We supply dosing stations to builders of assembly lines, who set them beside their own conveyors and resell them with the line.
We need a gantry glue dispensing machine that meters and mixes two-component glue and lays it along taught paths.

1. Volume and price: 200 a year, at no more than €9,000 each, complete.
2. Motion: working travel of 450 mm both ways horizontally and 100 mm vertically, 300 mm/s on each axis, repeating within 0.1 mm.
3. Work: the table carries 10 kg and the head 5 kg. Parts 90 mm tall pass under the raised nozzle. The table's surface lies 750 to 950 mm above the floor. Customers' fixtures screw to M5 holes 25 mm apart.
4. Glue: any ratio from 1:1 to 10:1 without changing parts. 2.5 L/min in total of thin glue at 1:1; 0.3 L/min at 2:1 when the glue has 5000 cP. Glue path rated for 25 bar.
5. The components must not meet before the disposable mixer, and the nozzle must not drip between shots. Users stock bell-inlet mixers, 224 mm long, with 7/8-14 nuts.
6. On board: 25 L of each component and 4 L of cleaner for flushing, all refilled from the front without reaching into the machine.
7. Connections: 220 V, 50 Hz by a lead with a C13 connector; air at 0.5 to 0.7 MPa by 8 mm tube; our teach pendant, with its 9-pin D-sub plug.
8. Size: at most 1300 mm wide, 950 mm deep and 1750 mm high, and 250 kg empty. Staff push it into place by hand; it then stands firm.
9. Safety: an emergency stop at the operator panel and another at the work table. A stop or a power cut must neither drop the head nor leave glue running. Electrics to EN 60204-1.
10. Surroundings: indoors, with glue drips and solvent vapour, from which mains parts are kept apart. The line builder guards the work area.

## Design

I start with the forces. Reaching 300 mm/s in 0.1 s takes 3 m/s². The table with its saddle weighs about 2.2 kg, so with 10 kg on it the front-to-back axis needs 12.2 × 3 = 37 N plus friction. The head slide with its valve comes to about 3.5 kg. With 5 kg more, the vertical axis needs 8.5 × (9.81 + 3) = 109 N. The cross axis carries all that plus about 4.5 kg of housing and motor, 13 kg in all, and needs 39 N.

**Moving the table, not the bridge**

The bridge could travel over a fixed table. But beam and uprights add 7 kg to the 13 kg that already hang on them, so 60 N, and a gantry pushed at one foot racks and wants a second drive. I fix the bridge and move a 200 mm table under it. Travel and table together need 650 mm. The base is 652 mm deep, and at the rear end of travel the table overhangs it by 30 mm.

Ball screws would be stiffer, but with a 10 mm lead they turn at 1800 rpm, where a stepper has little torque left. They also cost more, and the €9,000 decides it. All three axes get the same 15 mm toothed belt on a 24-tooth pulley, 72 mm a turn, so 250 rpm at full speed. A 1.2 N m stepper holds 1.2 × 2π / 0.072 = 105 N. I count on three quarters of that at speed, 79 N against 37 and 39. The vertical axis gets 2 N m, so 175 N held and 131 N at speed, against 109. A belt doesn't lock, so this motor has a power-off brake of 2 N m: 175 N against a hanging weight of 83 N.

The table runs on two 15 mm profile rails, the cross carriage on one such rail with two blocks, and the head on a 12 mm rail with two blocks. If all 13 kg sat at the nozzle, 172 mm ahead of the cross rail's seat, they would twist the beam with 22 N m. The beam is therefore an H with flanges 106 mm deep, which resist the twist by bending in opposite directions. The uprights are hollow, 30 × 120 mm. As cantilevers 339 mm long they sway about 0.023 mm when the carriage brakes.

Bed, beam, uprights and fascia are 6063 extrusions, sawn and machined. At 200 a year a die pays, and casting patterns plus machining all over would not fit the price. Saddles, end plates and pads are milled 6061. Dowels fix the bridge to the base, so nothing is reamed at assembly.

**Two glues that meet only in the mixer**

A ratio that changes without new parts means two pumps, each with its own motor. I take gear pumps of 12 cc a turn, because a long bead needs steady flow. At 120 rpm both give 2 × 1.44 = 2.9 L/min.

Pumps on the head would have short hoses. But each pump with its geared motor weighs 4.5 kg; two would raise the vertical force to 17.5 × 12.8 = 224 N, past the motor's 131. They stand on the deck behind the console, and the hoses rise through a post and arch over to the head. Thick glue pays for that. At 0.3 L/min and 2:1, side A pushes 0.2 L/min through about 2.5 m of 7.5 mm bore, which costs 5.4 bar. I allow 7 more for cock, valve and mixer. The pump then needs 1.25 MPa × 12 cm³ / (2π × 0.8) = 3.0 N m, and below 50 rpm the 5:1 gearmotor gives 7.8. The controller stops the pumps at 18 bar and relief valves open at 20, under the path's 25.

In the valve, two 8 mm spools move down to open. To shut, each plug is drawn up through a PTFE lip seal and sucks glue back from the nozzle. At 25 bar the glue pushes a spool up with 50 mm² × 2.5 MPa = 125 N; its 25 mm air piston gives about 220 N at 0.5 MPa. Spring-return solenoids send the air to the shutting side when power goes. A and B keep to separate drillings as far as the mixer nose. Cleaner enters B's drilling only and washes that and the mixer; A's holds one component, which can't cure alone.

**Tanks that come to the operator**

Two 30 L tanks belong low in the cabinet, but their lids lie only about 100 mm under the deck's rails, too little to pour. Each glue tank stands on a drawer that comes out 520 mm, clear of the cabinet's front. The left drawer also brings out the 5 L cleaner tank's filler. Loaded, it weighs about 62 kg, on slides rated 100 kg a pair.

The cabinet is welded from 40 × 40 × 2 mm tube and skinned in laser-cut sheet, so no press tools. Casters move it and M12 feet carry it. A welded plate walls the cabinet's mains parts into their own compartment, with a fan and a side hatch. The rear panel's slots let vapour out of the tank bay.

Both stop buttons act on a two-channel safety relay, which cuts all five motors, the brake coil and the solenoids. The cross motor's cable climbs the right upright; those for the head climb the left one and go on through a chain on the beam.

**Building and reaching things**

The cabinet is welded, coated and fitted with its electrics first. The robot is built on its bottom plate, bolted down from above, then closed with covers. Vertical axis, valve, pumps, post and console follow, then doors, drawers, hoses and panels. Later, the table's motor comes out downward through a covered hatch in the deck, the cross blocks are greased through holes in the uprights, and the valve comes off by three screws from the front.

**Against the brief**

The model that follows doesn't yet have the drawer interlock, the base free of mains, clean cooling air or a main switch at the right height. All four hold up its release.

- Price: not costed; quotes have to be gathered before release. One belt drive used three times, sawn profiles and laser-cut sheet serve it.
- Travel 450 × 450 × 100 mm: met. Speed: met by calculation, with the forces above; upward, 131 − 109 = 22 N is left for friction and the hoses' pull, to be measured. Repeating within 0.1 mm: to be tested; a microstep is 72 / 6400 = 0.011 mm.
- Loads of 10 and 5 kg: met by the forces above. Raised nozzle: 102 mm above the table, met. Table height: 835 mm, met. M5 grid at 25 mm: met.
- Ratio: set by the pumps' speeds, 120 and 12 rpm at 10:1, without new parts; the slow pump's leakage has to be measured before this counts as met. Flow: 2.9 L/min by displacement, and thick glue by the torque above; both to be tested with real glue. 25 bar: to be proof-tested.
- Separate components and mixer thread: met. Dripping: to be tested.
- 30 L, 30 L and 5 L, filled in front: met.
- Mains connection: met by a C14 inlet. Pendant: the plug fits, but the buyer has to be asked for its pin assignment. Air: met; a plug would need a coupling socket on the customer's tube, so the machine has a push-in union that takes the 8 mm tube itself. About 500 W draws 2.3 A.
- Size: about 1180 mm wide over switch knob and pendant hook, 830 mm deep over handle and rear tubes, 1550 mm high: met. Mass: 200 to 225 kg by estimate, to be weighed. Casters, 4 × 100 kg under 280 kg with full tanks, and feet: met. Standing firm: missed while both full drawers can be out.
- Stops, held head and shut valve: met in the circuit, to be proved on the first machine. EN 60204-1: missed by the main switch, 545 mm above the floor instead of at least 600, so it must move up; the rest to be tested. Mains kept apart from vapour: missed in the cabinet, where a cable crosses the tank bay and the fan blows in room air through a filter that doesn't stop vapour, so the compartment needs clean air or closed cooling; missed too in the base under the table. A second supply and the rocker switch there carry mains. The motor's hatch would open that base to the tank bay, so a screwed cover shuts it from below. The base's rear vents, the cable port in the deck and the 5 mm gap under the base, where its own motor opening stays uncovered, still let vapour in, so the second supply must move into the cabinet's compartment and leave the rocker and the cable through the tank bay only 24 V; room and cooling there have to be worked out.

Some weak spots stay open. A fixture that overhangs the table's rear by more than about 25 mm meets the air column's supply tube at the end of travel, so deep fixtures lose some of the 450 mm: the buyer has to be asked how far theirs reach, and the tube moved back if need be, with the column, which stands only 38 mm behind the table. The feet stand 45 mm from the cabinet's front and rear. At 122 mm, I estimate, the centre of mass would lie only 26 mm behind the front pair with both full drawers out; at 45 mm it lies 103 mm behind. With full tanks the machine weighs about 280 kg, so 280 × 9.81 × 103 / 515 = 550 N on the drawers' front edge still tips it, less than a person's weight. That I can't accept: a mechanical interlock must let out only one drawer at a time. How it blocks the other drawer, and its place among the slides, have to be worked out, and the stance with someone leaning on the open drawer has to be tested. The 1.52 mm floor is notched round the centre post, and it and the drawers need a proof load with full tanks drawn out. At full load the beam's twist can lean the nozzle by up to about 0.15 mm at mid-span. It does so equally on each pass, so taught paths absorb it. The motors have no encoders, so a stall goes unnoticed and the axis must home again; a check at the home switches between parts has to be programmed.

design.py (build123d, millimetres) builds the pieces and their assembly, and ends with product, the parts list, where each made piece names the folder of its shop programs. Its other words: bodies: what moves as one, the first standing still; joins: how the copies of a body hold; joints: a tree, each at 0 in the pose drawn; stops: copies that meet at the end of a range; loops: pins that close a linkage; couples: gears, screws, belts and cables; cables: drawn only; order: each copy with the way it comes from, and how far; show: about six seconds of the product at work; carries: the load of its use; yearly: how many are made in a year; spec: the ratings, loads, sizes and flows of such a product; drives: what moves each axis; tools: tool points with their payload. Part 1 of 6:

FILE: design.py
"""Two-component glue dispenser: a fixed-bridge robot, two metering pumps and a console on a wheeled cabinet."""

import functools
import math

from build123d import *


def grid(first, second):
    return [(a, b) for a in first for b in second]


def pair(half, middle=0):
    return (middle - half, middle + half)


def row(count, pitch, middle=0):
    return [middle + (k - (count - 1) / 2) * pitch for k in range(count)]


# ---------------------------------------------------------------- sizes
# Sheet and plate gauges, clearance holes, counterbores and pipe threads
THIN, SHEET, STOUT, HEAVY, PLATE, QUARTER, THICK, SLAB = 0.91, 1.52, 1.9, 3.04, 4.76, 6.35, 7.94, 9.53
CLEAR = {3: 3.4, 4: 4.5, 5: 5.5, 6: 6.6, 8: 9}
SINK_D, SINK_DEPTH = {3: 6.5, 4: 7.8, 5: 9.5}, 6
G_QUARTER, G_HALF = 13.16, 20.96
DOWEL_PRESS, DOWEL_SLIP = 4.98, 5.03
DOWEL_SLOT = 7  # takes up the scatter in the distance of two dowels
EDGE_BREAK = 0.3  # on cut edges of pieces that are too long to tumble
DOWEL_D, STUD_HOLE, RIVET_NUT_HOLE, CABLE_HOLE, GROMMET_HOLE = 5, 4, 6.1, 22, 36
CLINCH_HOLE, CLINCH_BODY = {3: 4.2, 4: 5.4, 5: 6.4, 6: 8.7}, {3: (6.3, 1.5), 4: (7.9, 2), 5: (8.7, 2), 6: (11, 4)}
CENTRE = [(0, 0)]

# Cabinet
CAB_W, CAB_Z, DECK_Z = 1100, 120, 670
CAB_D = 800  # depth
CORNER_R, CORNER_W, GAP = 45, 55, 3
CORNER_PLATE = (195, 145)
FOOT_AT, CASTER_AT = (26, 45), (140, 52)  # each caster swings clear of its foot
CASTER_HOLES = grid(pair(37), pair(27))
WHEEL_D, WHEEL_TRAIL = 80, 23
TUBE, TUBE_WALL, TUBE_R, MULLION_D = 40, 2, 3, 20  # welded tube frame
FRAME_Z0, FRAME_Z1 = CAB_Z + SLAB, DECK_Z - HEAVY
LEG_X, LEG_Y = CAB_W / 2 - CORNER_W - TUBE / 2, CAB_D / 2 - SHEET - TUBE / 2
LEG_L, LONG_RAIL_L, CROSS_RAIL_L = FRAME_Z1 - FRAME_Z0, 2 * LEG_X - TUBE, 2 * LEG_Y - TUBE
MULLION_L = LEG_L - 2 * TUBE
CROSS_RAIL_X = pair(LEG_X), (-LEG_X, -160, 160, LEG_X)  # under the floor, and under the deck
FLOOR_Z, BAY_X = FRAME_Z0 + TUBE + SHEET, LEG_X - TUBE / 2
PANEL_W, PANEL_H, SIDE_W = CAB_W - 2 * (CORNER_W + GAP), 540, CAB_D - 2 * (CORNER_W + GAP)
PANEL_Z = DECK_Z - PANEL_H / 2
REAR_SCREW_Z, REAR_EARTH_AT = row(3, 200), (-350, 150)  # rear panel
INLET_AT, ISOLATOR_AT, AIR_INLET_AT = (706, 300), (706, 545), (700, 545)  # y and z on the side walls
ISOLATOR_CUT, ISOLATOR_HOLES = 45, grid(pair(24), pair(24))
HATCH, HATCH_AT, HATCH_LAP, HATCH_EARTH_AT = (470, 446), (435, 408), 15, (-200, 70)  # cover of the electrics compartment
HATCH_SCREWS = grid(pair(HATCH[0] / 2 - 7), row(3, 200))
INLET_HOLES = grid(pair(20), [0])  # IEC 60320 C14 flange
FAN_AT, FAN_CUT, FAN_HOLES = (125, 402), 94, grid(pair(54), pair(54))

# Doors and lock
OPENING_W, OPENING_H, OPENING_Z = 870, 420, 398
DOOR_W, DOOR_H, DOOR_D, DOOR_SWING = (OPENING_W - 3 * GAP) / 2, OPENING_H - 2 * GAP, 18, 100
PIVOT_X, PIVOT_Y, PIVOT_HOLE = OPENING_W / 2 - GAP - DOOR_D / 2, DOOR_D / 2, 6.3  # pivots
LOCK_X, LOCK_SPINDLE, LOCK_CUT, LOCK_HOLES = 38, 44, (24, 108), grid([0], pair(61))
CAM_Z, CAM_REACH, CAM_SQUARE, CATCH_AT = -(DOOR_D + MULLION_D + 1), 24, 8, grid(pair(11), [150])  # cam and magnets
TONGUE, TONGUE_Z, DOOR_EARTH_AT = (20, 30), -100, (10.5, 120)  # the locked door shuts in the other's tongue
STAY_PIN, STAY_ANCHOR, STAY_W, STAY_T, STAY_SHOULDER, STAY_BLOCK = (-110, 2), (-90, 21), 14, 3.42, 4, (40, 20)  # from the right door's pivot
STAY_Z = OPENING_Z + DOOR_H / 2 - SHEET - QUARTER
STAY_SHUT, STAY_OPEN = ((Vector(STAY_PIN).rotate(Axis.Z, angle) - Vector(STAY_ANCHOR)).length for angle in (0, DOOR_SWING))

# Tanks, on two drawers that bring the glue tanks' lids and the cleaner's filler out in front of the cabinet
DRAWER, DRAWER_X, DRAWER_Y, DRAWER_Z, DRAWER_TRAVEL = (358, 620, 55), pair(216), 360, 200, 520
DRAWER_GRIP, DRAWER_SCREW_Y = (100, 22), (-295, 75, 290)
RUNNER, RUNNER_Z, RUNNER_WEBS, RUNNER_SCREW_Y = (19, 700, 53), 28, (2, 4), row(3, 320)
BEARER_L, BEARER_FOOT = 722, 25
TANK_D, TANK_H, TANK_AT = 350, 320, (0, -110)
CLEANER_D, CLEANER_H, CLEANER_AT = 180, 210, (0, 175)
TANK_FOOT_OUT, TANK_PORT_IN = 24, 35

# The electrics plate walls a dry compartment off from the tanks; places on it are y and z
PLATE_LAP, PLATE_PORTS, PLATE_CLIP_AT, CLIP_AT = 10, [(240, 590), (470, 590)], (515, 590), (10, 7.5)
MAINS_RAIL_AT, MAINS_RAIL_LIFT, LOW_RAIL_AT = (570, 530), 25, (370, 530)
BREAKER, BREAKER_AT, DIN_SHOULDER = (36, 82, 74), 45, 14
PLATE_SUPPLY_AT, PLATE_DRIVER_AT, EARTH_AT = (575, 330), [(270, 330), (390, 330)], [(645, 300), *grid(row(6, 25, 315), [420])]
DIN_L, DIN_HOLES = 160, grid(pair(60), [0])  # EN 60715 top-hat rail, 35 x 7.5
TOOTHED = {3: (3.2, 6, 0.4), 4: (4.3, 8, 0.5), 5: (5.3, 10, 0.6)}  # washers DIN 6797 A
SUPPLY_HOLES, DRIVER_HOLES = grid([0], pair(114)), grid([0], pair(56))

# Robot base
ROBOT_X, BASE_W, BASE_H, BASE_LIFT = -238, 560, 114, 5
SPACER_D, WINDOW_R, BUTTON_S = 30, 2.5, 2
SPACER_SEAT, SPACER_SPIGOT = 10, (10.04, 4.5)  # pressed into the bottom plate
BASE_D = 652  # depth
BASE_Z, BASE_IN = DECK_Z + BASE_LIFT, BASE_W / 2 - SLAB
FASCIA_SET, FASCIA_KNEE, FASCIA_RUN, FASCIA_D, FASCIA_WALL = 10, 75, 60, 62, 3
FASCIA_FRONT = [(FASCIA_SET, 0), (FASCIA_SET, 37), (0, 52), (0, FASCIA_KNEE), (FASCIA_RUN, BASE_H), (FASCIA_D, BASE_H)]
FASCIA_BACK = [(FASCIA_D, 101), (52.5, 101), (52.5, 105.55), (3, 73.4), (3, 64), (11, 64), (11, 54), (3, 54), (3, 53), (13, 38), (13, 9.5), (20, 9.5), (20, 0)]  # screw bosses
FASCIA_SLOPE = math.degrees(math.atan2(BASE_H - FASCIA_KNEE, FASCIA_RUN))
FASCIA_SCREWS = [(15, 5), (6, 59), (57, 106)]
BASE_BUTTON_X, BASE_STOP_X = (68, 118, 218), 168
ROCKER_AT, ROCKER_CUT = (168, 23), (28, 22)
PENDANT_AT, PENDANT_CUT, PENDANT_HOLES = (-178, 20), (19, 11), grid(pair(12.5), [0])  # DE-9 socket
BOTTOM_Y0, BOTTOM_SCREWS = 20.5, grid((80, 250, 420, 610), [SLAB / 2])
ROBOT_BOLTS, BASE_CABLE_AT = grid(pair(200), (90, 610)), (130, 600)
TOP_SCREW_Y, LEDGE_SCREW_V, TOP_SEAM = row(4, 175, 357), 77, 0.8
BASE_EARTH_AT, BASE_CLIP_AT = [(85, 600), (110, 50)], grid((80, -85), (250, 490))
FASCIA_EARTH_AT, FASCIA_BOSS_Y = (40, 59), 11
MOTOR_HATCH = (33, (572, 641.5))  # the Y motor comes out into the cabinet
MOTOR_COVER, MOTOR_COVER_AT, MOTOR_COVER_SCREWS = (94, 90), (ROBOT_X, sum(MOTOR_HATCH[1]) / 2), grid(pair(41), pair(25))  # shuts the hatch under the deck
BASE_REAR_Z = (20, 90)
CARD, CARD_AT, CARD_HOLES, CARD_LIFT = (150, 110, 1.6), (-175, 190), grid(pair(70), pair(50)), 10  # motion card
CARD_PLUGS = {"supply": (-58, 46), "stop": (-45, 46), "brake": (-32, 46), "plc": (-16, 46), "driver x": (6, 46), "driver y": (26, 46), "driver z": (46, 46),
              "home x": (52, -46), "home y": (36, -46), "home z": (20, -46), "buttons": (2, -46), "pendant": (-34, -46)}
BASE_SUPPLY_AT, BASE_DRIVER_AT, BASE_RAIL_AT = (-175, 395), grid([180], row(3, 100, 260)), (180, 500)

# Belt drive, the same on all three axes. An axis has u along its travel, v across, and w up from its rail seat.
WEB, WALL_W, SADDLE_W0, SADDLE_W1, COVER_W, EAR_W, END_T = 10, 36, 28, 45, 47, 62, 10  # the slots are too narrow for a finger
NECK_W, COVER_T, BLOCK_SINK = WALL_W + 1, PLATE, 5
MOTOR_SQ, MOTOR_L, Z_MOTOR_L, BRAKE_L, MOTOR_PILOT, MOTOR_BOLT = 57, 56, 76, 35, 38.1, 23.57  # NEMA 23
TEETH, BELT_PITCH, BELT_W, BELT_W0, BELT_T = 24, 3, 15, 2.5, 1.2  # HTD 3M belt
PULLEY_R, PULLEY_FLANGE_R = 11.08, 14
IDLER_W0, IDLER_H, IDLER_FLANGE_T, BEARING = 1, 18, 1.2, (5, 16, 5)  # bearing 625
IDLER_SEAT, IDLER_POST_D, COLLAR_D, AXLE_HOLE, IDLER_RIB = 15.99, 16, 8, 5.1, 14
IDLER_PLATE, IDLER_ADJUST = (40, 60, 12), (-1, 3)  # slacker and tighter than drawn
CLAMP_L, CLAMP_TEETH = 20, 6  # it is 6 from pulley or idler when a buffer touches
CLAMP_V0, CLAMP_W0, CLAMP_STEP, CLAMP_SEAT = -8.5, 4, 19, PULLEY_R + BELT_T - 0.1
CLAMP_JAW_SCREWS, CLAMP_TOP_SCREWS = grid(pair(4.5), [23]), grid(pair(5), [-3])
SWITCH_V, SWITCH_W, SWITCH_HOLES, FLAG_SHORT = -8, 23.5, pair(9.5), 8.5  # home switch
FLAG_L, FLAG_H, FLAG_FOOT, FLAG_HOLES = 36, 7, 13, grid((23, 31), [8])
Y_HOME, X_HOME, Z_HOME = -1, -1, 1  # Z homes first and upward, clear of the work; then Y to the front and X to the left
BUFFER_D, BUFFER_L, BUFFER_W = 10, 8, 34.5
# A rail: width, height, counterbore. A block: length, width, height, depth of thread.
RAIL15, BLOCK15, BLOCK15_HOLES = (15, 15, 5.3), (61.4, 34, 28, 5), grid(pair(13), pair(13))  # HGR15 and HGH15CA
RAIL12, BLOCK12, BLOCK12_HOLES = (12, 8, 4.5), (45.4, 27, 13, 3.5), grid(pair(10), pair(10))  # MGN12H
SHOULDER, SEAT_STOCK = 2, 0.5
NIPPLE, NIPPLE_W, ACCESS_HOLE = (6, 5.3), 20, 8.8  # grease nipple of the HGH15CA

# Y axis
Y_TRAVEL, Y_POSE, Y_MID, Y_SEAT_Z, Y_HALF, LONG_SPAN = 450, -30, 357, 763, 285, 255
BED_V, BED_WALL, LEDGE_V, LEDGE_T = 64, 6, 84, 5
EAVE_V, EAVE_FALL = 54, 5  # the walls' tops reach in under the cover and shed its drips outward
Y_RAIL_V, Y_RAIL_L, Y_RAIL_U = pair(36), 520, row(9, 60)
Y_COVER_V, Y_SADDLE_V, Y_EAR_V, Y_LEAD_AT = 61, 75, 63, (-279, -12)
Y_SADDLE_U = Y_HALF - Y_TRAVEL / 2 - BUFFER_L
Y_END_SCREWS, Y_BUFFER_V, Y_COVER_SCREW_V, Y_FOOT_V = grid(pair(48), [-WEB / 2]), pair(46), pair(35), pair(45)
TABLE, TABLE_T, TABLE_GRID = 200, 10, grid(row(7, 25), row(7, 25))  # M5 grid
TABLE_V = (Y_SADDLE_V + Y_EAR_V) / 2
TABLE_SCREWS, TABLE_DOWELS = grid(pair(37.5), pair(TABLE_V)), [(-12.5, -TABLE_V), (12.5, TABLE_V)]

# Bridge and X axis
X_TRAVEL, X_SEAT_Y, BEAM_Z, X_HALF = 450, 500, 1107, 295
BEAM_V, BEAM_WALL, BEAM_BACK, BEAM_BOSS, COVER_V, SEAL_T = 52, 5, -70, 10, 40, 5
BELT_V, RAIL_V = 12, -22  # on X and Z
X_RAIL_L, X_RAIL_U = 580, row(10, 60)
X_NOSE_U, X_NOSE_V = X_HALF - X_TRAVEL / 2 - BUFFER_L, 20  # the saddle's noses meet the buffers
X_BLOCK_U = pair(31)
X_SADDLE_U, SADDLE_V, EAR_V = 50, 54, 43
BEAM_SCREWS = grid(pair(44), [-WEB / 2]) + grid(pair(47), [-64.5])
BEAM_COVER_SCREWS = grid(row(3, 260), pair(47))
UPRIGHT_T, UPRIGHT_BACK, UPRIGHT_WALL, UPRIGHT_FRONT_WALL, UPRIGHT_Z = 30, -73, 4, 6, 677
UPRIGHT_RIBS, UPRIGHT_BOSS, CABLE_W, X_LEAD_V = (-26, 6), 8, -46, -30
UPRIGHT_U = X_HALF + UPRIGHT_T / 2
SLEEVE = (13, 8.5, UPRIGHT_T - UPRIGHT_WALL)  # keeps a bolt from crushing the upright
X_COVER_SCREW_V = pair(16)
HOOK_AT, DRAW_WINDOW = (14, 16), ((-314, -268), (-66, -34), 6)  # on the left upright: the pendant's hook, and the window for drawing in cables
PAD_T, PAD_H, PAD_Z = X_HALF - BASE_W / 2, 102, 732
PAD_BOLTS, PAD_DOWELS = grid(pair(36), (-58, 28)), grid(pair(36), [-10])
UPRIGHT_DOWELS = [(PAD_Z - BEAM_Z + v, w) for v, w in PAD_DOWELS]
CHAIN_H, CHAIN_W, CHAIN_PITCH, CHAIN_Y, CHAIN_X0, CHAIN_TOP_Z = 20, 24, 20, 532, -435, 1256
CHAIN_LOWER, CHAIN_UPPER, CHAIN_NECK = 20, 6, 14
CHAIN_FOOT_HOLES, CHAIN_FOOT_PORT, CHAIN_HEAD_HOLES = grid([-25], pair(17)), -25, grid(pair(7), [-20])

# Z axis and head plate
Z_TRAVEL, Z_POSE, Z_MID, Z_HALF, Z_SPAN = 100, -35, 1113, 140, 108
Z_BODY_V, Z_WALL, Z_END_BACK, Z_RAIL_L, Z_RAIL_U = 48, 5, -24, 220, row(9, 25)
Z_SADDLE_U, Z_BLOCK_U = Z_HALF - Z_TRAVEL / 2 - BUFFER_L, pair(35)
Z_MOUNT_SCREWS, Z_MOUNT_DOWELS = grid(pair(37), pair(48.5)), [(-15, -48.5), (-15, 48.5)]
Z_END_SCREWS, Z_COVER_SCREW_V = grid((-38, 22), [-WEB / 2]), pair(28)
HOOD_L, HOOD_H, HOOD_W0, HOOD_SCREWS = 124, 75, -11, grid(pair(32), [-17.5])
HEAD_U, HEAD_V, HEAD_T = (-123, 87), 55, 10
HEAD_SCREWS = grid((-42, -6, 30, 72), pair(49))
HEAD_DOWELS = grid([52], pair(48.5))
HEAD_GRID = grid((-73, -33, 7), pair(20)) + grid(row(4, 20, -68), pair(33))

# Twin valve; heights count from the underside of its body
VALVE_W, VALVE_D, VALVE_H, VALVE_Z, SPOOL_X = 90, 40, 85, 1109, 24
VALVE_PLATE_T, VALVE_PLATE_Z = 8, (-33, 49)
VALVE_FRONT_SCREWS, VALVE_BODY_SCREWS = grid(pair(20), [-24]), grid(pair(11), (10, 38))
VALVE_TOP_SCREW, VALVE_DOWELS = [(0, 40)], grid(pair(37), [36])  # the top screw is reached through the body
WINDOW_W, WINDOW_Z, NOTCH_W, NOTCH_Z, INLET_Z = 16, 61, 10, 50, 21
COAT_ROOM = 0.03  # running bores are cut this much over size, and the hard anodising closes them
SPOOL_BORE, SPOOL_D, NECK_D, NECK_CONE, STROKE = 8 + COAT_ROOM, 7.96, 5, 3, 8  # spools
SPOOL_Z, NECK_Z, SPOOL_RING_Z, ROD_RING_Z, ROD_D, STUD_L = (6, 77), (16, 32), 38, 92, 7.9, 8
LIP_SEAL, LIP_SEAL_Z = (7.9, 12, 3), 11  # stands still in the body; the spool's plug is drawn up through it to shut
GLAND_SEAT, GLAND_D, GLAND_THROAT, GLAND_LIP, CHAMBER = 16, 15.9, 9, 1, (12.5, 5)
SMALL_GROOVE, BIG_GROOVE, ROD_GROOVE, LEAD = (5.6, 2), (21.8, 2.5), (10.3, 2), 0.6
TOMMY_HOLE, TOMMY_Z, PISTON_BOSS = 2.5, 63, (14, 5)
PISTON_LAND, PISTON_RELIEF = 14, 0.6  # the piston lands inside the air riser, and the air spreads under the ring outside
OUTLET_SEAT, CAP_SEAT, CAP_SPIGOT = (21, 1.55), (30, 1.15), (26.1, 2)  # their O-rings are squeezed 23% when metal meets metal
OUTLET_H, OUTLET_SCREWS = 19, grid(pair(37), pair(13))
GALLERY_D, GALLERY_Z, GALLERY_PORT, DROP_D, EXIT_X, EXIT_D = 4.8, -11, (6, 8), 4.2, 4.5, 3.8
FLUSH_OUT, FLUSH_UP, FLUSH_LEAN = 7, 16, 45
NOSE_D, NOSE_PITCH, NOSE_L, NOSE_RELIEF, SPIGOT = 22.22, 1.814, 14, (19, 3), (16, 5)  # 7/8-14 UNF bell nose
NOSE_COLLAR = (24, 1)
OUTLET_Z = -OUTLET_H
NOSE_Z = OUTLET_Z - NOSE_L
CYLINDER_W, CYLINDER_H, CYLINDER_FLOOR, CYLINDER_BORE, PISTON_D, PISTON_H = 42, 39, 14, 25 + COAT_ROOM, 24.9, 8
PISTON_Z = VALVE_H + CYLINDER_FLOOR + STROKE
CYLINDER_SCREWS, AIR_PORT_Z, FLUTE_X = grid(pair(14), pair(14)), (8, 34), pair(6.5)
AIR_WAY, AIR_RISER, RELIEF_Z = 2.4, 2.2, 32.5
CYLINDER_DOWELS, PIN_D, PIN_PRESS, PIN_SLIP = [(14, 7), (-14, -7)], 3, 2.98, 3.03
CAP_T, CAP_BOSS, ADJUSTER_L = 6, (12, 10), 40
ADJUSTER_COLLAR = (5.2, 7.5, 13)  # stops the adjuster 1.3 further in, where the plug still fills its seal
CAP_Z = VALVE_H + CYLINDER_H
MIXER_L, MIXER_D, BELL_L, COCK_OUT, ELBOW_OUT, ELBOW_LEAN = 224, 11, 11, 37, 15, 25

# Hose post, air column and air set
POST_AT, POST_D, POST_WALL, POST_TOP = (-58, 703), 50, 2, 1470
POST_CAP_D, POST_CAP_H, POST_CAP_SEAT, POST_CAP_BORE = 64, 42, 32, 34
POST_L = POST_TOP - POST_CAP_H + POST_CAP_SEAT - DECK_Z - THICK
POST_FLANGE_D, POST_SCREWS = 92, grid(pair(26), pair(26))
DOUBLER_D = 100
COLUMN_AT, COLUMN, COLUMN_CORES = (-270, 740), (80, 40, 370), grid(pair(20), [0])  # 38 behind the table's rear end
SOLENOID_Z, SOLENOID_HOLES = (85, 195), grid([0], pair(21))
AIR_AT, MANIFOLD, MANIFOLD_Z, MANIFOLD_PORT_X = (-457, 700), (82, 25, 25), 82, pair(21)  # the cock turns into its port beside the regulator
SOCKET_PITCH = 10
MANIFOLD_SCREWS, AIR_BRACKET, AIR_BRACKET_SCREWS = grid(pair(35), [19]), (110, 45), grid(pair(45), [-15])

# Console
CONSOLE_X, CONSOLE_W, CONSOLE_H, CONSOLE_KNEE, CONSOLE_LEAN = 360, 380, 255, 95, 25
CONSOLE_D = 260  # depth
CONSOLE_RUN = (CONSOLE_H - CONSOLE_KNEE) * math.tan(math.radians(CONSOLE_LEAN))
FACE_L = (CONSOLE_H - CONSOLE_KNEE) / math.cos(math.radians(CONSOLE_LEAN))
FACE_CORNER, FACE_LAP = CORNER_R / math.sin(math.radians(CONSOLE_LEAN)), 2
FACE_SCREWS = grid(pair(115), (10.5, 170)) + grid(pair(182), [100])
SCREEN_AT, SCREEN, SCREEN_CUT = (-37, 91), (203, 147), (192, 138)
SCREEN_D, CLIP_REACH, CLIP_S = 29, 7, pair(35)  # clamps
SCREEN_NUTS = grid(pair(SCREEN_CUT[0] / 2 - CLIP_REACH), CLIP_S)
CONTROL_X, CONTROL_S, CONTROL_HOLE, BUTTON_HOLE = 130, row(3, 45, 96), 22.5, 19.5
CONSOLE_SCREWS, CONSOLE_RAIL_AT, CONSOLE_CABLE_AT = grid(pair(168), (62, 240)), (-28, 170), (70, 200)
LAMP_AT, LAMP_HOLES = (159, 112), grid(pair(21), pair(19))

# Metering pumps, behind the console
PUMP_X, PUMP_Y, PUMP_AXIS, PUMP_FLANGE, PUMP_PILOT, PUMP_SEAT = 323, (400, 570), 55, 78, 39.95, 40
BRACKET, BRACKET_SCREWS, FLANGE_HOLES = (110, 84, 96), grid(pair(20), pair(30)), grid(pair(33), pair(33))
BRACKET_BEND, GUARD_L, GUARD_R, GUARD_FOOT = 9, 81, 21, 40
BRACKET_STOCK = 1  # faced off each wall after bending, so that the shafts of pump and motor stand in line
GEAR_D, GEAR_W, GEAR_Z, CARRIER_W = 24, 40, -18, 12  # the pump's gears, for 12 cc a turn, and the planet carrier in the motor's gearbox
PORT_PLATE_Z = GEAR_Z - GEAR_W
PUMP_PORT_Z, PUMP_END_Z, SUCTION_Z, PUMP_SIDE = PORT_PLATE_Z - 12, PORT_PLATE_Z - 22, PORT_PLATE_Z - 50, 28
PUMP_LEAD_X = PUMP_X + 176
TRAY, TRAY_T, TRAY_R, TRAY_DRAFT, TRAY_AT = (126, 340, 14), 2, 12, 10, (203, 485)
UNION_AT = [(420, 690), (420, 735)]
DECK_PORTS = [(ROBOT_X + BASE_CABLE_AT[0], BASE_CABLE_AT[1]), (CONSOLE_X + CONSOLE_CABLE_AT[0], CONSOLE_CABLE_AT[1]), (290, 660), (340, 660), (425, 295), (-360, 705), (-205, 725)]
BLEED_AT, TUBE_ELBOW_AT, ELBOW_SOCKET = [(305, 400, 1025), (325, 570, 1066)], (-223, 412, 1389), 7

# Frames
WORLD = Location()
ROBOT = Pos(ROBOT_X, 0, BASE_Z)
Y_AXIS = Plane((ROBOT_X, Y_MID, Y_SEAT_Z), (0, 1, 0), (0, 0, 1)).location
X_AXIS = Plane((ROBOT_X, X_SEAT_Y, BEAM_Z), (1, 0, 0), (0, -1, 0)).location
Z_SEAT_Y = X_SEAT_Y - EAR_W - WEB
Z_AXIS = Plane((ROBOT_X, Z_SEAT_Y, Z_MID), (0, 0, 1), (0, -1, 0)).location
Y_SLIDE, Z_SLIDE = Y_AXIS * Pos(Y_POSE, 0, 0), Z_AXIS * Pos(Z_POSE, 0, 0)
VALVE = Pos(ROBOT_X, Z_SEAT_Y - EAR_W - HEAD_T - VALVE_PLATE_T - VALVE_D / 2, VALVE_Z)
SLOPE = Pos(0, FASCIA_RUN / 2, (FASCIA_KNEE + BASE_H) / 2) * Rot(FASCIA_SLOPE, 0, 0) * Pos(0, BUTTON_S, 0)
CONSOLE = Pos(CONSOLE_X, 0, DECK_Z)
LEAN = Pos(0, 0, CONSOLE_KNEE) * Rot(90 - CONSOLE_LEAN, 0, 0)
FACE = CONSOLE * LEAN
FRONT = Rot(90, 0, 0)
REAR = Plane((0, CAB_D - SHEET, PANEL_Z), (-1, 0, 0), (0, 1, 0)).location
ELECTRICS, SIDE = (Plane((x, 0, 0), (0, 1, 0), (1, 0, 0)).location for x in (BAY_X, CAB_W / 2))

# ---------------------------------------------------------------- features
FACING = {"+Z": (0, 0, 0), "-Z": (180, 0, 0), "+X": (0, 90, 0), "-X": (0, -90, 0), "+Y": (-90, 0, 0), "-Y": (90, 0, 0)}
CUT = Mode.SUBTRACT


def point(axis, spot, level):
    """The point at `level` along an axis; `spot` gives the other two coordinates in the order x, y, z."""
    a, b = spot
    return {"X": (level, a, b), "Y": (a, level, b), "Z": (a, b, level)}[axis[-1]]


def on(frame, way, spots, level):
    return [frame * Location(point(way, spot, level), FACING[way]) for spot in spots]


def shifted(spots, *offsets):
    return [(a + da, b + db) for da, db in offsets for a, b in spots]


def block(xs, ys, zs, mode=Mode.ADD):
    with Locations(tuple(sum(span) / 2 for span in (xs, ys, zs))):
        Box(*(abs(span[1] - span[0]) for span in (xs, ys, zs)), mode=mode)


def bosses(axis, spots, d, start, end, mode=Mode.ADD):
    with Locations(*on(WORLD, "+" + axis, spots, (start + end) / 2)):
        Cylinder(d / 2, abs(end - start), mode=mode)


def holes(axis, spots, d, start, end):
    bosses(axis, spots, d, start, end, CUT)


def sunk_holes(axis, spots, size, face, back, depth=SINK_DEPTH):
    holes(axis, spots, CLEAR[size], face, back)
    holes(axis, spots, SINK_D[size], face, face + math.copysign(depth, back - face))


def circles(spots, d):
    with Locations(*spots):
        Circle(d / 2, mode=CUT)


def outline(corners):
    """A sketch through corners (a, b), or (a, b, radius) where they are rounded."""
    with BuildSketch(mode=Mode.PRIVATE) as sketch:
        Polygon(*[corner[:2] for corner in corners], align=None)
        for a, b, radius in sorted((c for c in corners if len(c) == 3), key=lambda c: c[2]):
            fillet(sketch.vertices().sort_by_distance((a, b, 0))[0], radius)
    return sketch.sketch


def oblong(first, second, radius):
    return outline([(first[i], second[j], radius) for i, j in ((0, 0), (1, 0), (1, 1), (0, 1))])


def hexagon(across, spot=(0, 0)):
    return outline([(spot[0] + across / math.sqrt(3) * math.cos(k * math.pi / 3), spot[1] + across / math.sqrt(3) * math.sin(k * math.pi / 3)) for k in range(6)])


def folded(line, t, radius=None):
    """The section of a sheet whose outer face follows `line`, turning left by right angles."""
    radius = radius or t
    inward = [(Vector(b) - Vector(a)).normalized().rotate(Axis.Z, 90) * t for a, b in zip(line, line[1:])]
    shifts = [inward[0], *(a + b for a, b in zip(inward, inward[1:])), inward[-1]]
    inner = [(a + shift.X, b + shift.Y) for (a, b), shift in zip(line, shifts)]
    return outline([line[0], *((*p, radius + t) for p in line[1:-1]), line[-1], inner[-1], *((*p, radius) for p in inner[-2:0:-1]), inner[0]])


def extruded(axis, sketch, start, end, mode=Mode.ADD):
    plane = {"X": Plane.YZ, "Y": Plane.XZ, "Z": Plane.XY}[axis]
    extrude(Pos(point(axis, (0, 0), start)) * (plane * sketch), end - start, dir=point(axis, (0, 0), 1), mode=mode)


def revolved(profile):
    revolve(Plane.XZ * outline(profile), Axis.Z)


def pan(width, height, depth, t):
    """A sheet with four flanges folded up, relieved at the corners."""
    for axis, across, along in (("Y", width / 2, height / 2), ("X", height / 2, width / 2)):
        extruded(axis, folded([(-across, depth), (-across, 0), (across, 0), (across, depth)], t), *pair(along - 2 * t))
    for x, y in grid(pair(width / 2), pair(height / 2)):
        block(pair(2.6 * t, x), pair(2.6 * t, y), (0, depth), CUT)


def break_edges(sheet, t=SHEET):
    """Chamfers a sheet's outline, windows and vents on both faces. Round holes stay square for their screws, studs and clinch nuts."""
    across = lambda edge: math.isclose(edge.length, t, abs_tol=0.001)
    cut_faces = [face for face in sheet.faces() if any(map(across, face.edges()))]
    chamfer([edge for face in cut_faces for edge in face.edges() if not across(edge) and not edge.is_closed], EDGE_BREAK)


def symmetric(half):
    return half + [(-a, b) for a, b in reversed(half)]


def motor_holes(span, v):
    """Tapped holes for the motor at one end of a belt and for the idler plate at the other."""
    return grid((*pair(MOTOR_BOLT, span), -span), pair(MOTOR_BOLT, v))


def tank_feet(d):
    reach = (d / 2 + TANK_FOOT_OUT) / math.sqrt(2)
    return grid(pair(reach), pair(reach))


TANK_BOLTS = shifted(tank_feet(TANK_D), TANK_AT) + shifted(tank_feet(CLEANER_D), CLEANER_AT)
PLATE_NUTS = (shifted(DIN_HOLES, MAINS_RAIL_AT, LOW_RAIL_AT) + shifted(SUPPLY_HOLES, PLATE_SUPPLY_AT) + shifted(DRIVER_HOLES, *PLATE_DRIVER_AT) + EARTH_AT
              + shifted([PLATE_CLIP_AT], (0, CLIP_AT[0])))
SIDE_NUTS = {3: shifted(INLET_HOLES, INLET_AT) + shifted(ISOLATOR_HOLES, ISOLATOR_AT), 4: shifted(FAN_HOLES, FAN_AT) + shifted(HATCH_SCREWS, HATCH_AT)}
DECK_NUTS = {4: shifted(DIN_HOLES, (CONSOLE_X + CONSOLE_RAIL_AT[0], CONSOLE_RAIL_AT[1])), 5: shifted(AIR_BRACKET_SCREWS, AIR_AT) + shifted(CONSOLE_SCREWS, (CONSOLE_X, 0)),
             6: shifted(BRACKET_SCREWS, *grid([PUMP_X], PUMP_Y)) + shifted(ROBOT_BOLTS, (ROBOT_X, 0))}
SLIDE_SCREWS = shifted(grid(DRAWER_SCREW_Y, [0]), (DRAWER_Y - CAB_D / 2, 0))


# ---------------------------------------------------------------- cabinet
def square_tube(length, depth=TUBE):
    extruded("Z", oblong(pair(TUBE / 2), pair(depth / 2), TUBE_R), *pair(length / 2))
    extruded("Z", oblong(pair(TUBE / 2 - TUBE_WALL), pair(depth / 2 - TUBE_WALL), TUBE_R - TUBE_WALL), *pair(length / 2), CUT)


def make_front_leg():
    with BuildPart() as p:
        square_tube(LEG_L)
        holes("Y", CENTRE, CLEAR[5], 0, TUBE)  # vent
    return p.part


def make_rear_leg():
    with BuildPart() as p:
        square_tube(LEG_L)
        holes("Y", shifted(grid([0], REAR_SCREW_Z), (0, PANEL_Z - FRAME_Z0 - LEG_L / 2)), RIVET_NUT_HOLE, 0, TUBE)
    return p.part


def make_long_rail():
    with BuildPart() as p:
        square_tube(LONG_RAIL_L)
        holes("Y", CENTRE, CLEAR[5], -TUBE, TUBE)  # vent
    return p.part


def make_cross_rail():
    with BuildPart() as p:
        square_tube(CROSS_RAIL_L)
        holes("X", CENTRE, CLEAR[5], -TUBE, TUBE)  # vent
    return p.part


def make_mullion():
    with BuildPart() as p:
        square_tube(MULLION_L, MULLION_D)
        holes("Y", CATCH_AT, RIVET_NUT_HOLE, -TUBE, 0)
    return p.part


def make_corner_plate():
    length, width = CORNER_PLATE
    with BuildPart() as p:
        extruded("Z", outline([(0, 0, CORNER_R), (length, 0), (length, width, 5), (0, width)]), *pair(SLAB / 2))
        holes("Z", [FOOT_AT], 12, -SLAB, SLAB)
        holes("Z", shifted(CASTER_HOLES, CASTER_AT), 8, -SLAB, SLAB)
    return p.part


def make_corner_post():
    with BuildPart() as p:
        extruded("Z", folded([(0, CORNER_W), (0, 0), (CORNER_W, 0)], SHEET, CORNER_R - SHEET), 0, DECK_Z - FRAME_Z0)
        break_edges(p)
    return p.part


def make_deck():
    with BuildPart() as p:
        with BuildSketch():
            with Locations((0, CAB_D / 2)):
                RectangleRounded(CAB_W - 2 * SHEET, CAB_D - 2 * SHEET, CORNER_R - SHEET)
            circles([*DECK_PORTS, POST_AT], GROMMET_HOLE)
            circles(UNION_AT, BUTTON_HOLE)
            circles(shifted(COLUMN_CORES, COLUMN_AT), CLEAR[8])
            circles(shifted(POST_SCREWS, POST_AT), CLEAR[6])
            circles(shifted(MOTOR_COVER_SCREWS, MOTOR_COVER_AT), 3)
            for size, spots in DECK_NUTS.items():
                circles(spots, CLINCH_HOLE[size])
        extrude(amount=HEAVY)
        extruded("Z", oblong(pair(MOTOR_HATCH[0] + 2, ROBOT_X), (MOTOR_HATCH[1][0] - 2, MOTOR_HATCH[1][1] + 2), 5), 0, HEAVY, CUT)
    return p.part


def make_motor_cover():
    with BuildPart() as p:
        with BuildSketch():
            RectangleRounded(*MOTOR_COVER, 5)
            circles(MOTOR_COVER_SCREWS, CLEAR[3])
        extrude(amount=-SHEET)
        break_edges(p)
    return p.part


def doubler(half_width, at):
    """A plate under the deck, welded to it and to the rear rail."""
    rear = CAB_D - SHEET - TUBE - at[1]
    extruded("Z", oblong(pair(half_width), (rear - DOUBLER_D, rear), 3), -THICK, 0)


def make_post_doubler():
    with BuildPart() as p:
        doubler(80, POST_AT)
        holes("Z", CENTRE, GROMMET_HOLE, -THICK, 0)
        holes("Z", POST_SCREWS, 6, -THICK, 0)
    return p.part


def make_column_doubler():
    with BuildPart() as p:
        doubler(COLUMN[0] / 2, COLUMN_AT)
        holes("Z", COLUMN_CORES, CLEAR[8], -THICK, 0)
    return p.part


def make_floor():
    with BuildPart() as p:
        with BuildSketch():
            with Locations((0, CAB_D / 2)):
                Rectangle(CAB_W - 2 * SHEET, SIDE_W)
                Rectangle(2 * BAY_X - 0.6, 2 * LEG_Y)  # laps onto both long rails
            Rectangle(TUBE + 2, 2 * (DOOR_D + MULLION_D + 1), mode=CUT)
        extrude(amount=SHEET)
    return p.part


def make_runner_bearer():
    foot = FLOOR_Z - DRAWER_Z - RUNNER_Z
    with BuildPart() as p:
        extruded("Y", folded([(-STOUT, RUNNER[2] / 2), (-STOUT, foot), (BEARER_FOOT, foot)], STOUT), *pair(BEARER_L / 2))
        holes("X", grid(RUNNER_SCREW_Y, [0]), CLINCH_HOLE[5], -STOUT, 0)
    return p.part


def make_drawer():
    width, length, height = DRAWER
    with BuildPart() as p:
        pan(*DRAWER, SHEET)
        holes("Z", TANK_BOLTS, CLINCH_HOLE[6], 0, SHEET)
        holes("X", grid(DRAWER_SCREW_Y, [RUNNER_Z]), CLEAR[5], -width, width)
        extruded("Y", oblong(pair(DRAWER_GRIP[0] / 2), pair(DRAWER_GRIP[1] / 2, height / 2), 8), -length, 0, CUT)
    return p.part


def make_front_surround():
    with BuildPart() as p:
        with BuildSketch():
            RectangleRounded(PANEL_W, PANEL_H, 2)
            with Locations((0, OPENING_Z - PANEL_Z)):
                RectangleRounded(OPENING_W, OPENING_H, 2, mode=CUT)
        extrude(amount=SHEET)
        break_edges(p)
    return p.part


def in_side(spots):
    return shifted(spots, (-CAB_D / 2, -FRAME_Z0))


def make_left_side():
    with BuildPart() as p:
        block((0, SHEET), pair(SIDE_W / 2), (0, DECK_Z - FRAME_Z0))
        holes("X", in_side([AIR_INLET_AT]), BUTTON_HOLE, 0, SHEET)
        break_edges(p)
    return p.part


def make_right_side():
    windows = (FAN_CUT, FAN_CUT), (28, 20), [size - 2 * HATCH_LAP for size in HATCH]
    with BuildPart() as p:
        block((-SHEET, 0), pair(SIDE_W / 2), (0, DECK_Z - FRAME_Z0))
        for (y, z), (width, height) in zip(in_side([FAN_AT, INLET_AT, HATCH_AT]), windows):
            extruded("X", oblong(pair(width / 2, y), pair(height / 2, z), 2), -SHEET, 0, CUT)
        holes("X", in_side([ISOLATOR_AT]), ISOLATOR_CUT, -SHEET, 0)
        for size, spots in SIDE_NUTS.items():
            holes("X", in_side(spots), CLINCH_HOLE[size], -SHEET, 0)
        break_edges(p)
    return p.part


def make_side_hatch():
    with BuildPart() as p:
        with BuildSketch():
            RectangleRounded(*HATCH, 5)
            circles(HATCH_SCREWS, CLEAR[4])
            circles([HATCH_EARTH_AT], STUD_HOLE)
            with Locations((MAINS_RAIL_AT[0] + BREAKER_AT - HATCH_AT[0], MAINS_RAIL_AT[1] - HATCH_AT[1])):
                RectangleRounded(BREAKER[0] + 3, BREAKER[1] - 2 * DIN_SHOULDER + 3, 1, mode=CUT)  # the breaker is tested and reset from outside
            with Locations(*grid(pair(60, 80), row(8, 14, -130))):
                SlotOverall(100, 5, mode=CUT)  # air outlet
        extrude(amount=SHEET)
        break_edges(p)
    return p.part


def make_rear_panel():
    with BuildPart() as p:
        with BuildSketch():
            RectangleRounded(PANEL_W, PANEL_H, 2)
            circles(grid(pair(LEG_X), REAR_SCREW_Z), CLEAR[4])
            circles([REAR_EARTH_AT], STUD_HOLE)
            with Locations(*grid(pair(60, 280), row(6, 16, -150))):
                SlotOverall(100, 6, mode=CUT)  # lets the cleaner's vapour out of the tank bay
        extrude(amount=SHEET)
        break_edges(p)
    return p.part


def make_electrics_plate():
    under_rails = FRAME_Z1 - TUBE - 0.5
    with BuildPart() as p:
        block(pair(CROSS_RAIL_L / 2 + PLATE_LAP, CAB_D / 2), (FLOOR_Z, under_rails), (-SHEET, 0))
        block(pair(CROSS_RAIL_L / 2 - 0.5, CAB_D / 2), (under_rails, under_rails + PLATE_LAP), (-SHEET, 0))
        holes("Z", PLATE_NUTS, CLINCH_HOLE[4], -SHEET, 0)
        holes("Z", PLATE_PORTS, GROMMET_HOLE, -SHEET, 0)
    return p.part


def make_hinge_lug():
    leg, front = LEG_X - TUBE / 2 - PIVOT_X, SHEET - PIVOT_Y
    with BuildPart() as p:
        extruded("Z", outline([(-11, front), (leg, front), (leg, 20), (-11, 20, 8)]), *pair(QUARTER / 2))
        holes("Z", CENTRE, 5, -QUARTER, QUARTER)
    return p.part


def door(side, play):
    """`side` is where the pivots are; the other flange is notched for the tongue."""
    pan(DOOR_W, DOOR_H, DOOR_D, SHEET)
    holes("Y", [(side * (DOOR_W - DOOR_D) / 2, PIVOT_Y)], PIVOT_HOLE, -DOOR_H, DOOR_H)
    holes("X", [(-DOOR_EARTH_AT[1], DOOR_EARTH_AT[0])], STUD_HOLE, 0, side * DOOR_W)
    block((0, -side * DOOR_W), pair(TONGUE[1] / 2 + 3 * play, -TONGUE_Z), (DOOR_D - HEAVY - play, DOOR_D), CUT)


def make_door_tongue():
    with BuildPart() as p:
        extruded("Y", oblong((0, TONGUE[0]), pair(TONGUE[1] / 2), 2), -HEAVY, 0)
    return p.part


def make_door_stay():
    slot = (STAY_SHUT - 2, STAY_OPEN - (PIVOT_HOLE - 6) / 2)
    with BuildPart() as p:
        with BuildSketch():
            with Locations((STAY_OPEN / 2 + 1, 0)):
                SlotCenterToCenter(STAY_OPEN + 2, STAY_W)
            with Locations((sum(slot) / 2, 0)):
                SlotCenterToCenter(slot[1] - slot[0], PIVOT_HOLE, mode=CUT)
            circles(CENTRE, PIVOT_HOLE)
        extrude(amount=STAY_T)
    return p.part


def make_stay_lug():
    with BuildPart() as p:
        extruded("Z", oblong(pair(15), pair(STAY_W / 2), 2), 0, QUARTER)
        holes("Z", CENTRE, 5, 0, QUARTER)
    return p.part


def make_stay_block():
    with BuildPart() as p:
        block(pair(STAY_BLOCK[0] / 2), pair(STAY_BLOCK[1] / 2), (0, FRAME_Z1 - TUBE - STAY_Z))
        holes("Z", CENTRE, 5, 0, 10)
    return p.part


def make_left_door():
    with BuildPart() as p:
        door(-1, 0)
    return p.part


def make_right_door():
    lock = LOCK_X - (DOOR_W + GAP) / 2
    with BuildPart() as p:
        door(1, 0.8)
        extruded("Z", oblong(pair(LOCK_CUT[0] / 2, lock), pair(LOCK_CUT[1] / 2), 2), 0, SHEET, CUT)
        holes("Z", shifted(LOCK_HOLES, (lock, 0)), CLEAR[4], 0, SHEET)
    return p.part


def make_lock_cam():
    with BuildPart() as p:
        with BuildSketch():
            with Locations((-CAM_REACH / 2, 0)):
                SlotCenterToCenter(CAM_REACH, 19)
            Rectangle(CAM_SQUARE + 0.2, CAM_SQUARE + 0.2, mode=CUT)
        extrude(amount=-HEAVY)
    return p.part


# ---------------------------------------------------------------- robot base
def make_bottom_plate():
    seat = SPACER_SPIGOT[1] + 0.5
    with BuildPart() as p:
        block(pair(BASE_IN), (BOTTOM_Y0, BASE_D), (0, SLAB))
        holes("Z", [BASE_CABLE_AT], GROMMET_HOLE, 0, SLAB)
        extruded("Z", oblong(pair(MOTOR_HATCH[0]), MOTOR_HATCH[1], 5), 0, SLAB, CUT)
        holes("Z", ROBOT_BOLTS, CLEAR[6], 0, SLAB)
        holes("Z", ROBOT_BOLTS, SPACER_SEAT, 0, seat)
        with Locations(*on(WORLD, "+Z", ROBOT_BOLTS, seat)):
            Cone(SPACER_SEAT / 2, 0, 0.3 * SPACER_SEAT, align=(Align.CENTER, Align.CENTER, Align.MIN), mode=CUT)  # the drill's point
        holes("Z", grid(Y_FOOT_V, pair(Y_HALF + END_T / 2, Y_MID)), CLEAR[5], 0, SLAB)
        holes("Z", shifted(CARD_HOLES, CARD_AT), 3, 0, SLAB)
        holes("Z", shifted(SUPPLY_HOLES, BASE_SUPPLY_AT) + shifted([(b, a) for a, b in DRIVER_HOLES], *BASE_DRIVER_AT) + shifted(DIN_HOLES, BASE_RAIL_AT), 4, 0, SLAB)
        holes("Z", BASE_EARTH_AT + shifted(BASE_CLIP_AT, (-CLIP_AT[0], 0)), 4, 0, SLAB)
        for side in (-1, 1):
            holes("X", BOTTOM_SCREWS, 5, side * BASE_IN, side * (BASE_IN - 14))
    return p.part


def make_base_spacer():
    bore, r, top = CLEAR[6] / 2, SPACER_SPIGOT[0] / 2, BASE_LIFT + SPACER_SPIGOT[1]
    with BuildPart() as p:
        revolved([(bore, 0), (SPACER_D / 2, 0), (SPACER_D / 2, BASE_LIFT), (r, BASE_LIFT), (r, top - 1), (r - 0.3, top), (bore, top)])
    return p.part


def make_cheek():
    at_pad = lambda spots: [(X_SEAT_Y - w, PAD_Z - BASE_Z + v) for v, w in spots]
    top = BASE_H - SHEET
    with BuildPart() as p:
        extruded("X", outline([*FASCIA_FRONT, (FASCIA_D, top), (BASE_D, top), (BASE_D, 0)]), *pair(SLAB / 2))
        break_edges(p, SLAB)
        for spots, d in ((FASCIA_SCREWS, CLEAR[4]), (BOTTOM_SCREWS, CLEAR[5]), (at_pad(PAD_BOLTS), 8), (at_pad(PAD_DOWELS), DOWEL_PRESS), (at_pad([(0, CABLE_W)]), CABLE_HOLE)):
            holes("X", spots, d, -SLAB, SLAB)
        holes("Z", grid([0], TOP_SCREW_Y), 3, top, top - 9)
        holes("Y", grid([0], BASE_REAR_Z), 4, BASE_D, BASE_D - 12)
    return p.part


def make_fascia():
    with BuildPart() as p:
        extruded("X", outline(FASCIA_FRONT + FASCIA_BACK), *pair(BASE_IN))
        for (x, z), (width, height) in ((ROCKER_AT, ROCKER_CUT), (PENDANT_AT, PENDANT_CUT)):
            extruded("Y", oblong(pair(width / 2, x), pair(height / 2, z), WINDOW_R), FASCIA_SET, FASCIA_SET + FASCIA_WALL, CUT)
        holes("Y", shifted(PENDANT_HOLES, PENDANT_AT), 3, FASCIA_SET, FASCIA_SET + FASCIA_WALL)
        holes("Y", [FASCIA_EARTH_AT], 4, FASCIA_BOSS_Y, 2.2)
        with Locations(*on(SLOPE, "+Z", grid(BASE_BUTTON_X, [0]), 0)):
            Cylinder(BUTTON_HOLE / 2, 3 * FASCIA_WALL, mode=CUT)
        with Locations(SLOPE * Pos(BASE_STOP_X, 0, 0)):
            Cylinder(CONTROL_HOLE / 2, 3 * FASCIA_WALL, mode=CUT)
        for side in (-1, 1):
            holes("X", FASCIA_SCREWS, 4, side * BASE_IN, side * (BASE_IN - 14))
    return p.part


def make_top_cover():
    with BuildPart() as p:
        extruded("Z", oblong((BED_V + TOP_SEAM, BASE_W / 2), (FASCIA_D + TOP_SEAM, BASE_D), 1), *pair(SHEET / 2))
        holes("Z", grid((LEDGE_SCREW_V, BASE_IN + SLAB / 2), TOP_SCREW_Y), CLEAR[3], -SHEET, SHEET)
        break_edges(p)
    return p.part


def make_base_back():
    with BuildPart() as p:
        with BuildSketch():
            RectangleRounded(BASE_W, BASE_H, 1, align=(Align.CENTER, Align.MIN))
            circles(grid(pair(BASE_IN + SLAB / 2), BASE_REAR_Z), CLEAR[4])
            circles(shifted(Y_END_SCREWS, (0, Y_SEAT_Z - BASE_Z)), 11)
            with Locations(*grid(row(9, 14, -175) + row(9, 14, 175), [BASE_H / 2])):
                SlotOverall(60, 4, rotation=90, mode=CUT)  # vents
        extrude(amount=-SHEET)
        break_edges(p)
    return p.part


def make_motion_card():
    with BuildPart() as p:
        with BuildSketch():
            Rectangle(*CARD[:2])
            circles(CARD_HOLES, 3.2)
        extrude(amount=CARD[2])
    return p.part


# ---------------------------------------------------------------- pieces that all three axes share
def make_idler_post():
    hole, collar, r = AXLE_HOLE / 2, COLLAR_D / 2, IDLER_POST_D / 2
    with BuildPart() as p:
        revolved([(hole, 0), (r, 0), (r, WEB - 0.5), (r - 0.5, WEB), (collar, WEB), (collar, WEB + IDLER_W0), (hole, WEB + IDLER_W0)])
    return p.part


def make_idler_spacer():
    length = IDLER_H - 2 * BEARING[2]
    with BuildPart() as p:
        revolved([(AXLE_HOLE / 2, 0), (COLLAR_D / 2, 0), (COLLAR_D / 2, length), (AXLE_HOLE / 2, length)])
    return p.part


def make_idler_plate():
    length, width, t = IDLER_PLATE
    with BuildPart() as p:
        with BuildSketch():
            RectangleRounded(length, width, 3)
            with Locations(*grid([sum(IDLER_ADJUST) / 2], pair(MOTOR_BOLT))):
                SlotCenterToCenter(IDLER_ADJUST[1] - IDLER_ADJUST[0], CLEAR[4], mode=CUT)
        extrude(amount=-t)
        holes("Z", CENTRE, 5, -t, 0)
        holes("X", [(0, -t / 2)], 4, -length / 2, 14 - length / 2)
    return p.part

def belt_clamp():
    extruded("X", outline([(CLAMP_V0, CLAMP_W0), (PULLEY_R, CLAMP_W0), (PULLEY_R, CLAMP_STEP), (CLAMP_SEAT, CLAMP_STEP), (CLAMP_SEAT, SADDLE_W0), (CLAMP_V0, SADDLE_W0)]), *pair(CLAMP_L / 2))
    with BuildSketch(mode=Mode.PRIVATE) as grooves:
        with Locations(*grid(row(CLAMP_TEETH, BELT_PITCH), [0])):
            SlotOverall(2 * CLAMP_STEP - 0.4, 1.9, rotation=90)  # for the belt's teeth
    extruded("Y", grooves.sketch, PULLEY_R - BELT_T, PULLEY_R, CUT)
    holes("Y", CLAMP_JAW_SCREWS, 3, CLAMP_SEAT, CLAMP_SEAT - 10)


def make_belt_clamp():
    with BuildPart() as p:
        belt_clamp()
        holes("Z", CLAMP_TOP_SCREWS, 4, SADDLE_W0, SADDLE_W0 - 12)
    return p.part


def make_x_belt_clamp():
    with BuildPart() as p:
        belt_clamp()
        sunk_holes("Z", CLAMP_TOP_SCREWS, 4, CLAMP_W0, SADDLE_W0)  # undone from behind the beam, with the Z axis in place
    return p.part


def make_clamp_jaw():
    with BuildPart() as p:
        extruded("Y", oblong(pair(CLAMP_L / 2), (CLAMP_W0, SADDLE_W0 - 0.4), 1), 0, HEAVY)
        holes("Y", CLAMP_JAW_SCREWS, CLEAR[3], 0, HEAVY)
    return p.part


def make_home_flag():
    with BuildPart() as p:
        extruded("X", folded([(FLAG_FOOT, 0), (-THIN / 2, 0), (-THIN / 2, -FLAG_H)], THIN), 0, FLAG_L)
        block((0, 16), (-THIN, FLAG_FOOT), (-2.8, 0), CUT)  # only the blade enters the switch
        holes("Z", FLAG_HOLES, CLEAR[3], -THIN, 0)
    return p.part


def homeward(home, reach, belt_v):
    """A place on the home switch's line, `reach` toward the `home` end of an axis, that looks back along it."""
    return Pos(0, belt_v, 0) * Rot(0, 0, 90 + 90 * home) * Pos(-reach, SWITCH_V, 0)


def flag_place(home, half, travel, belt_v):
    return homeward(home, half - travel / 2 - FLAG_SHORT, belt_v)


def saddle(half_l, half_w, ear_v, foot_v, flag):
    """A carriage that reaches over its axis's walls and round its cover, and takes the home flag."""
    extruded("X", outline(symmetric([(foot_v, SADDLE_W0), (foot_v, NECK_W), (half_w, NECK_W), (half_w, EAR_W), (ear_v, EAR_W), (ear_v, SADDLE_W1)])), *pair(half_l))
    with Locations(flag):
        holes("Z", FLAG_HOLES, 3, SADDLE_W0, SADDLE_W0 + 8)


def belt_seats(span, v):
    holes("Z", grid(pair(span), [v]), MOTOR_PILOT + 0.1, -WEB, 0)
    holes("Z", motor_holes(span, v), 4, -WEB, 0)


def rail_seat(shoulder, side, stock):
    """From the top of a rail's shoulder across its seat; the extrusion carries `stock` on both, which is milled away."""
    near, far = shoulder + side * stock, shoulder + side * RAIL15[0]
    return [(near, SHOULDER), (near, stock)] + [(far, stock), (far, 0)] * (stock > 0)


def switch_spots(home, belt_v):
    return grid([belt_v - home * SWITCH_V + v for v in SWITCH_HOLES], [SWITCH_W])


def tension_spot(belt_v):
    return [(belt_v, -WEB - IDLER_PLATE[2] / 2)]


# ---------------------------------------------------------------- Y axis
def bed_section(stock=0):
    ledge, rib = BASE_Z + BASE_H - SHEET - Y_SEAT_Z, Y_RAIL_V[1] + RAIL15[0] / 2
    return symmetric([(BED_V, -WEB), (BED_V, ledge - LEDGE_T), (LEDGE_V, ledge - LEDGE_T), (LEDGE_V, ledge), (BED_V, ledge),
                      (BED_V, WALL_W - EAVE_FALL), (EAVE_V + 1, WALL_W), (EAVE_V, WALL_W), (EAVE_V, WALL_W - 3), (BED_V - BED_WALL, WALL_W - 7),
                      (BED_V - BED_WALL, 0), (rib + 2 * SHOULDER, 0), (rib + 2 * SHOULDER, SHOULDER), *rail_seat(rib, -1, stock)])


def make_y_bed():
    with BuildPart() as p:
        extruded("X", outline(bed_section()), *pair(Y_HALF))
        belt_seats(LONG_SPAN, 0)
        holes("Z", grid(Y_RAIL_U, Y_RAIL_V), 4, -WEB, 0)
        holes("Z", [Y_LEAD_AT], CLEAR[6], -WEB, 0)  # the switch's lead
        holes("Z", grid([y - Y_MID for y in TOP_SCREW_Y], pair(LEDGE_SCREW_V)), 3, 0, WALL_W)
        for side in (-1, 1):
            holes("X", Y_END_SCREWS, 5, side * Y_HALF, side * (Y_HALF - 14))
    return p.part


def make_y_end_plate():
    bottom = BASE_Z + SLAB - Y_SEAT_Z
    with BuildPart() as p:
        extruded("X", outline([(-BED_V, bottom), (BED_V, bottom), (BED_V, COVER_W, 4), (-BED_V, COVER_W, 4)]), *pair(END_T / 2))
        holes("X", Y_END_SCREWS, CLEAR[5], -END_T, END_T)
        holes("X", grid(Y_BUFFER_V, [BUFFER_W]) + tension_spot(0), CLEAR[4], -END_T, END_T)
        holes("X", switch_spots(Y_HOME, 0), 3, -END_T, END_T)
        holes("Z", grid([0], Y_COVER_SCREW_V), 4, COVER_W, COVER_W - 10)
        holes("Z", grid([0], Y_FOOT_V), 5, bottom, bottom + 14)
    return p.part
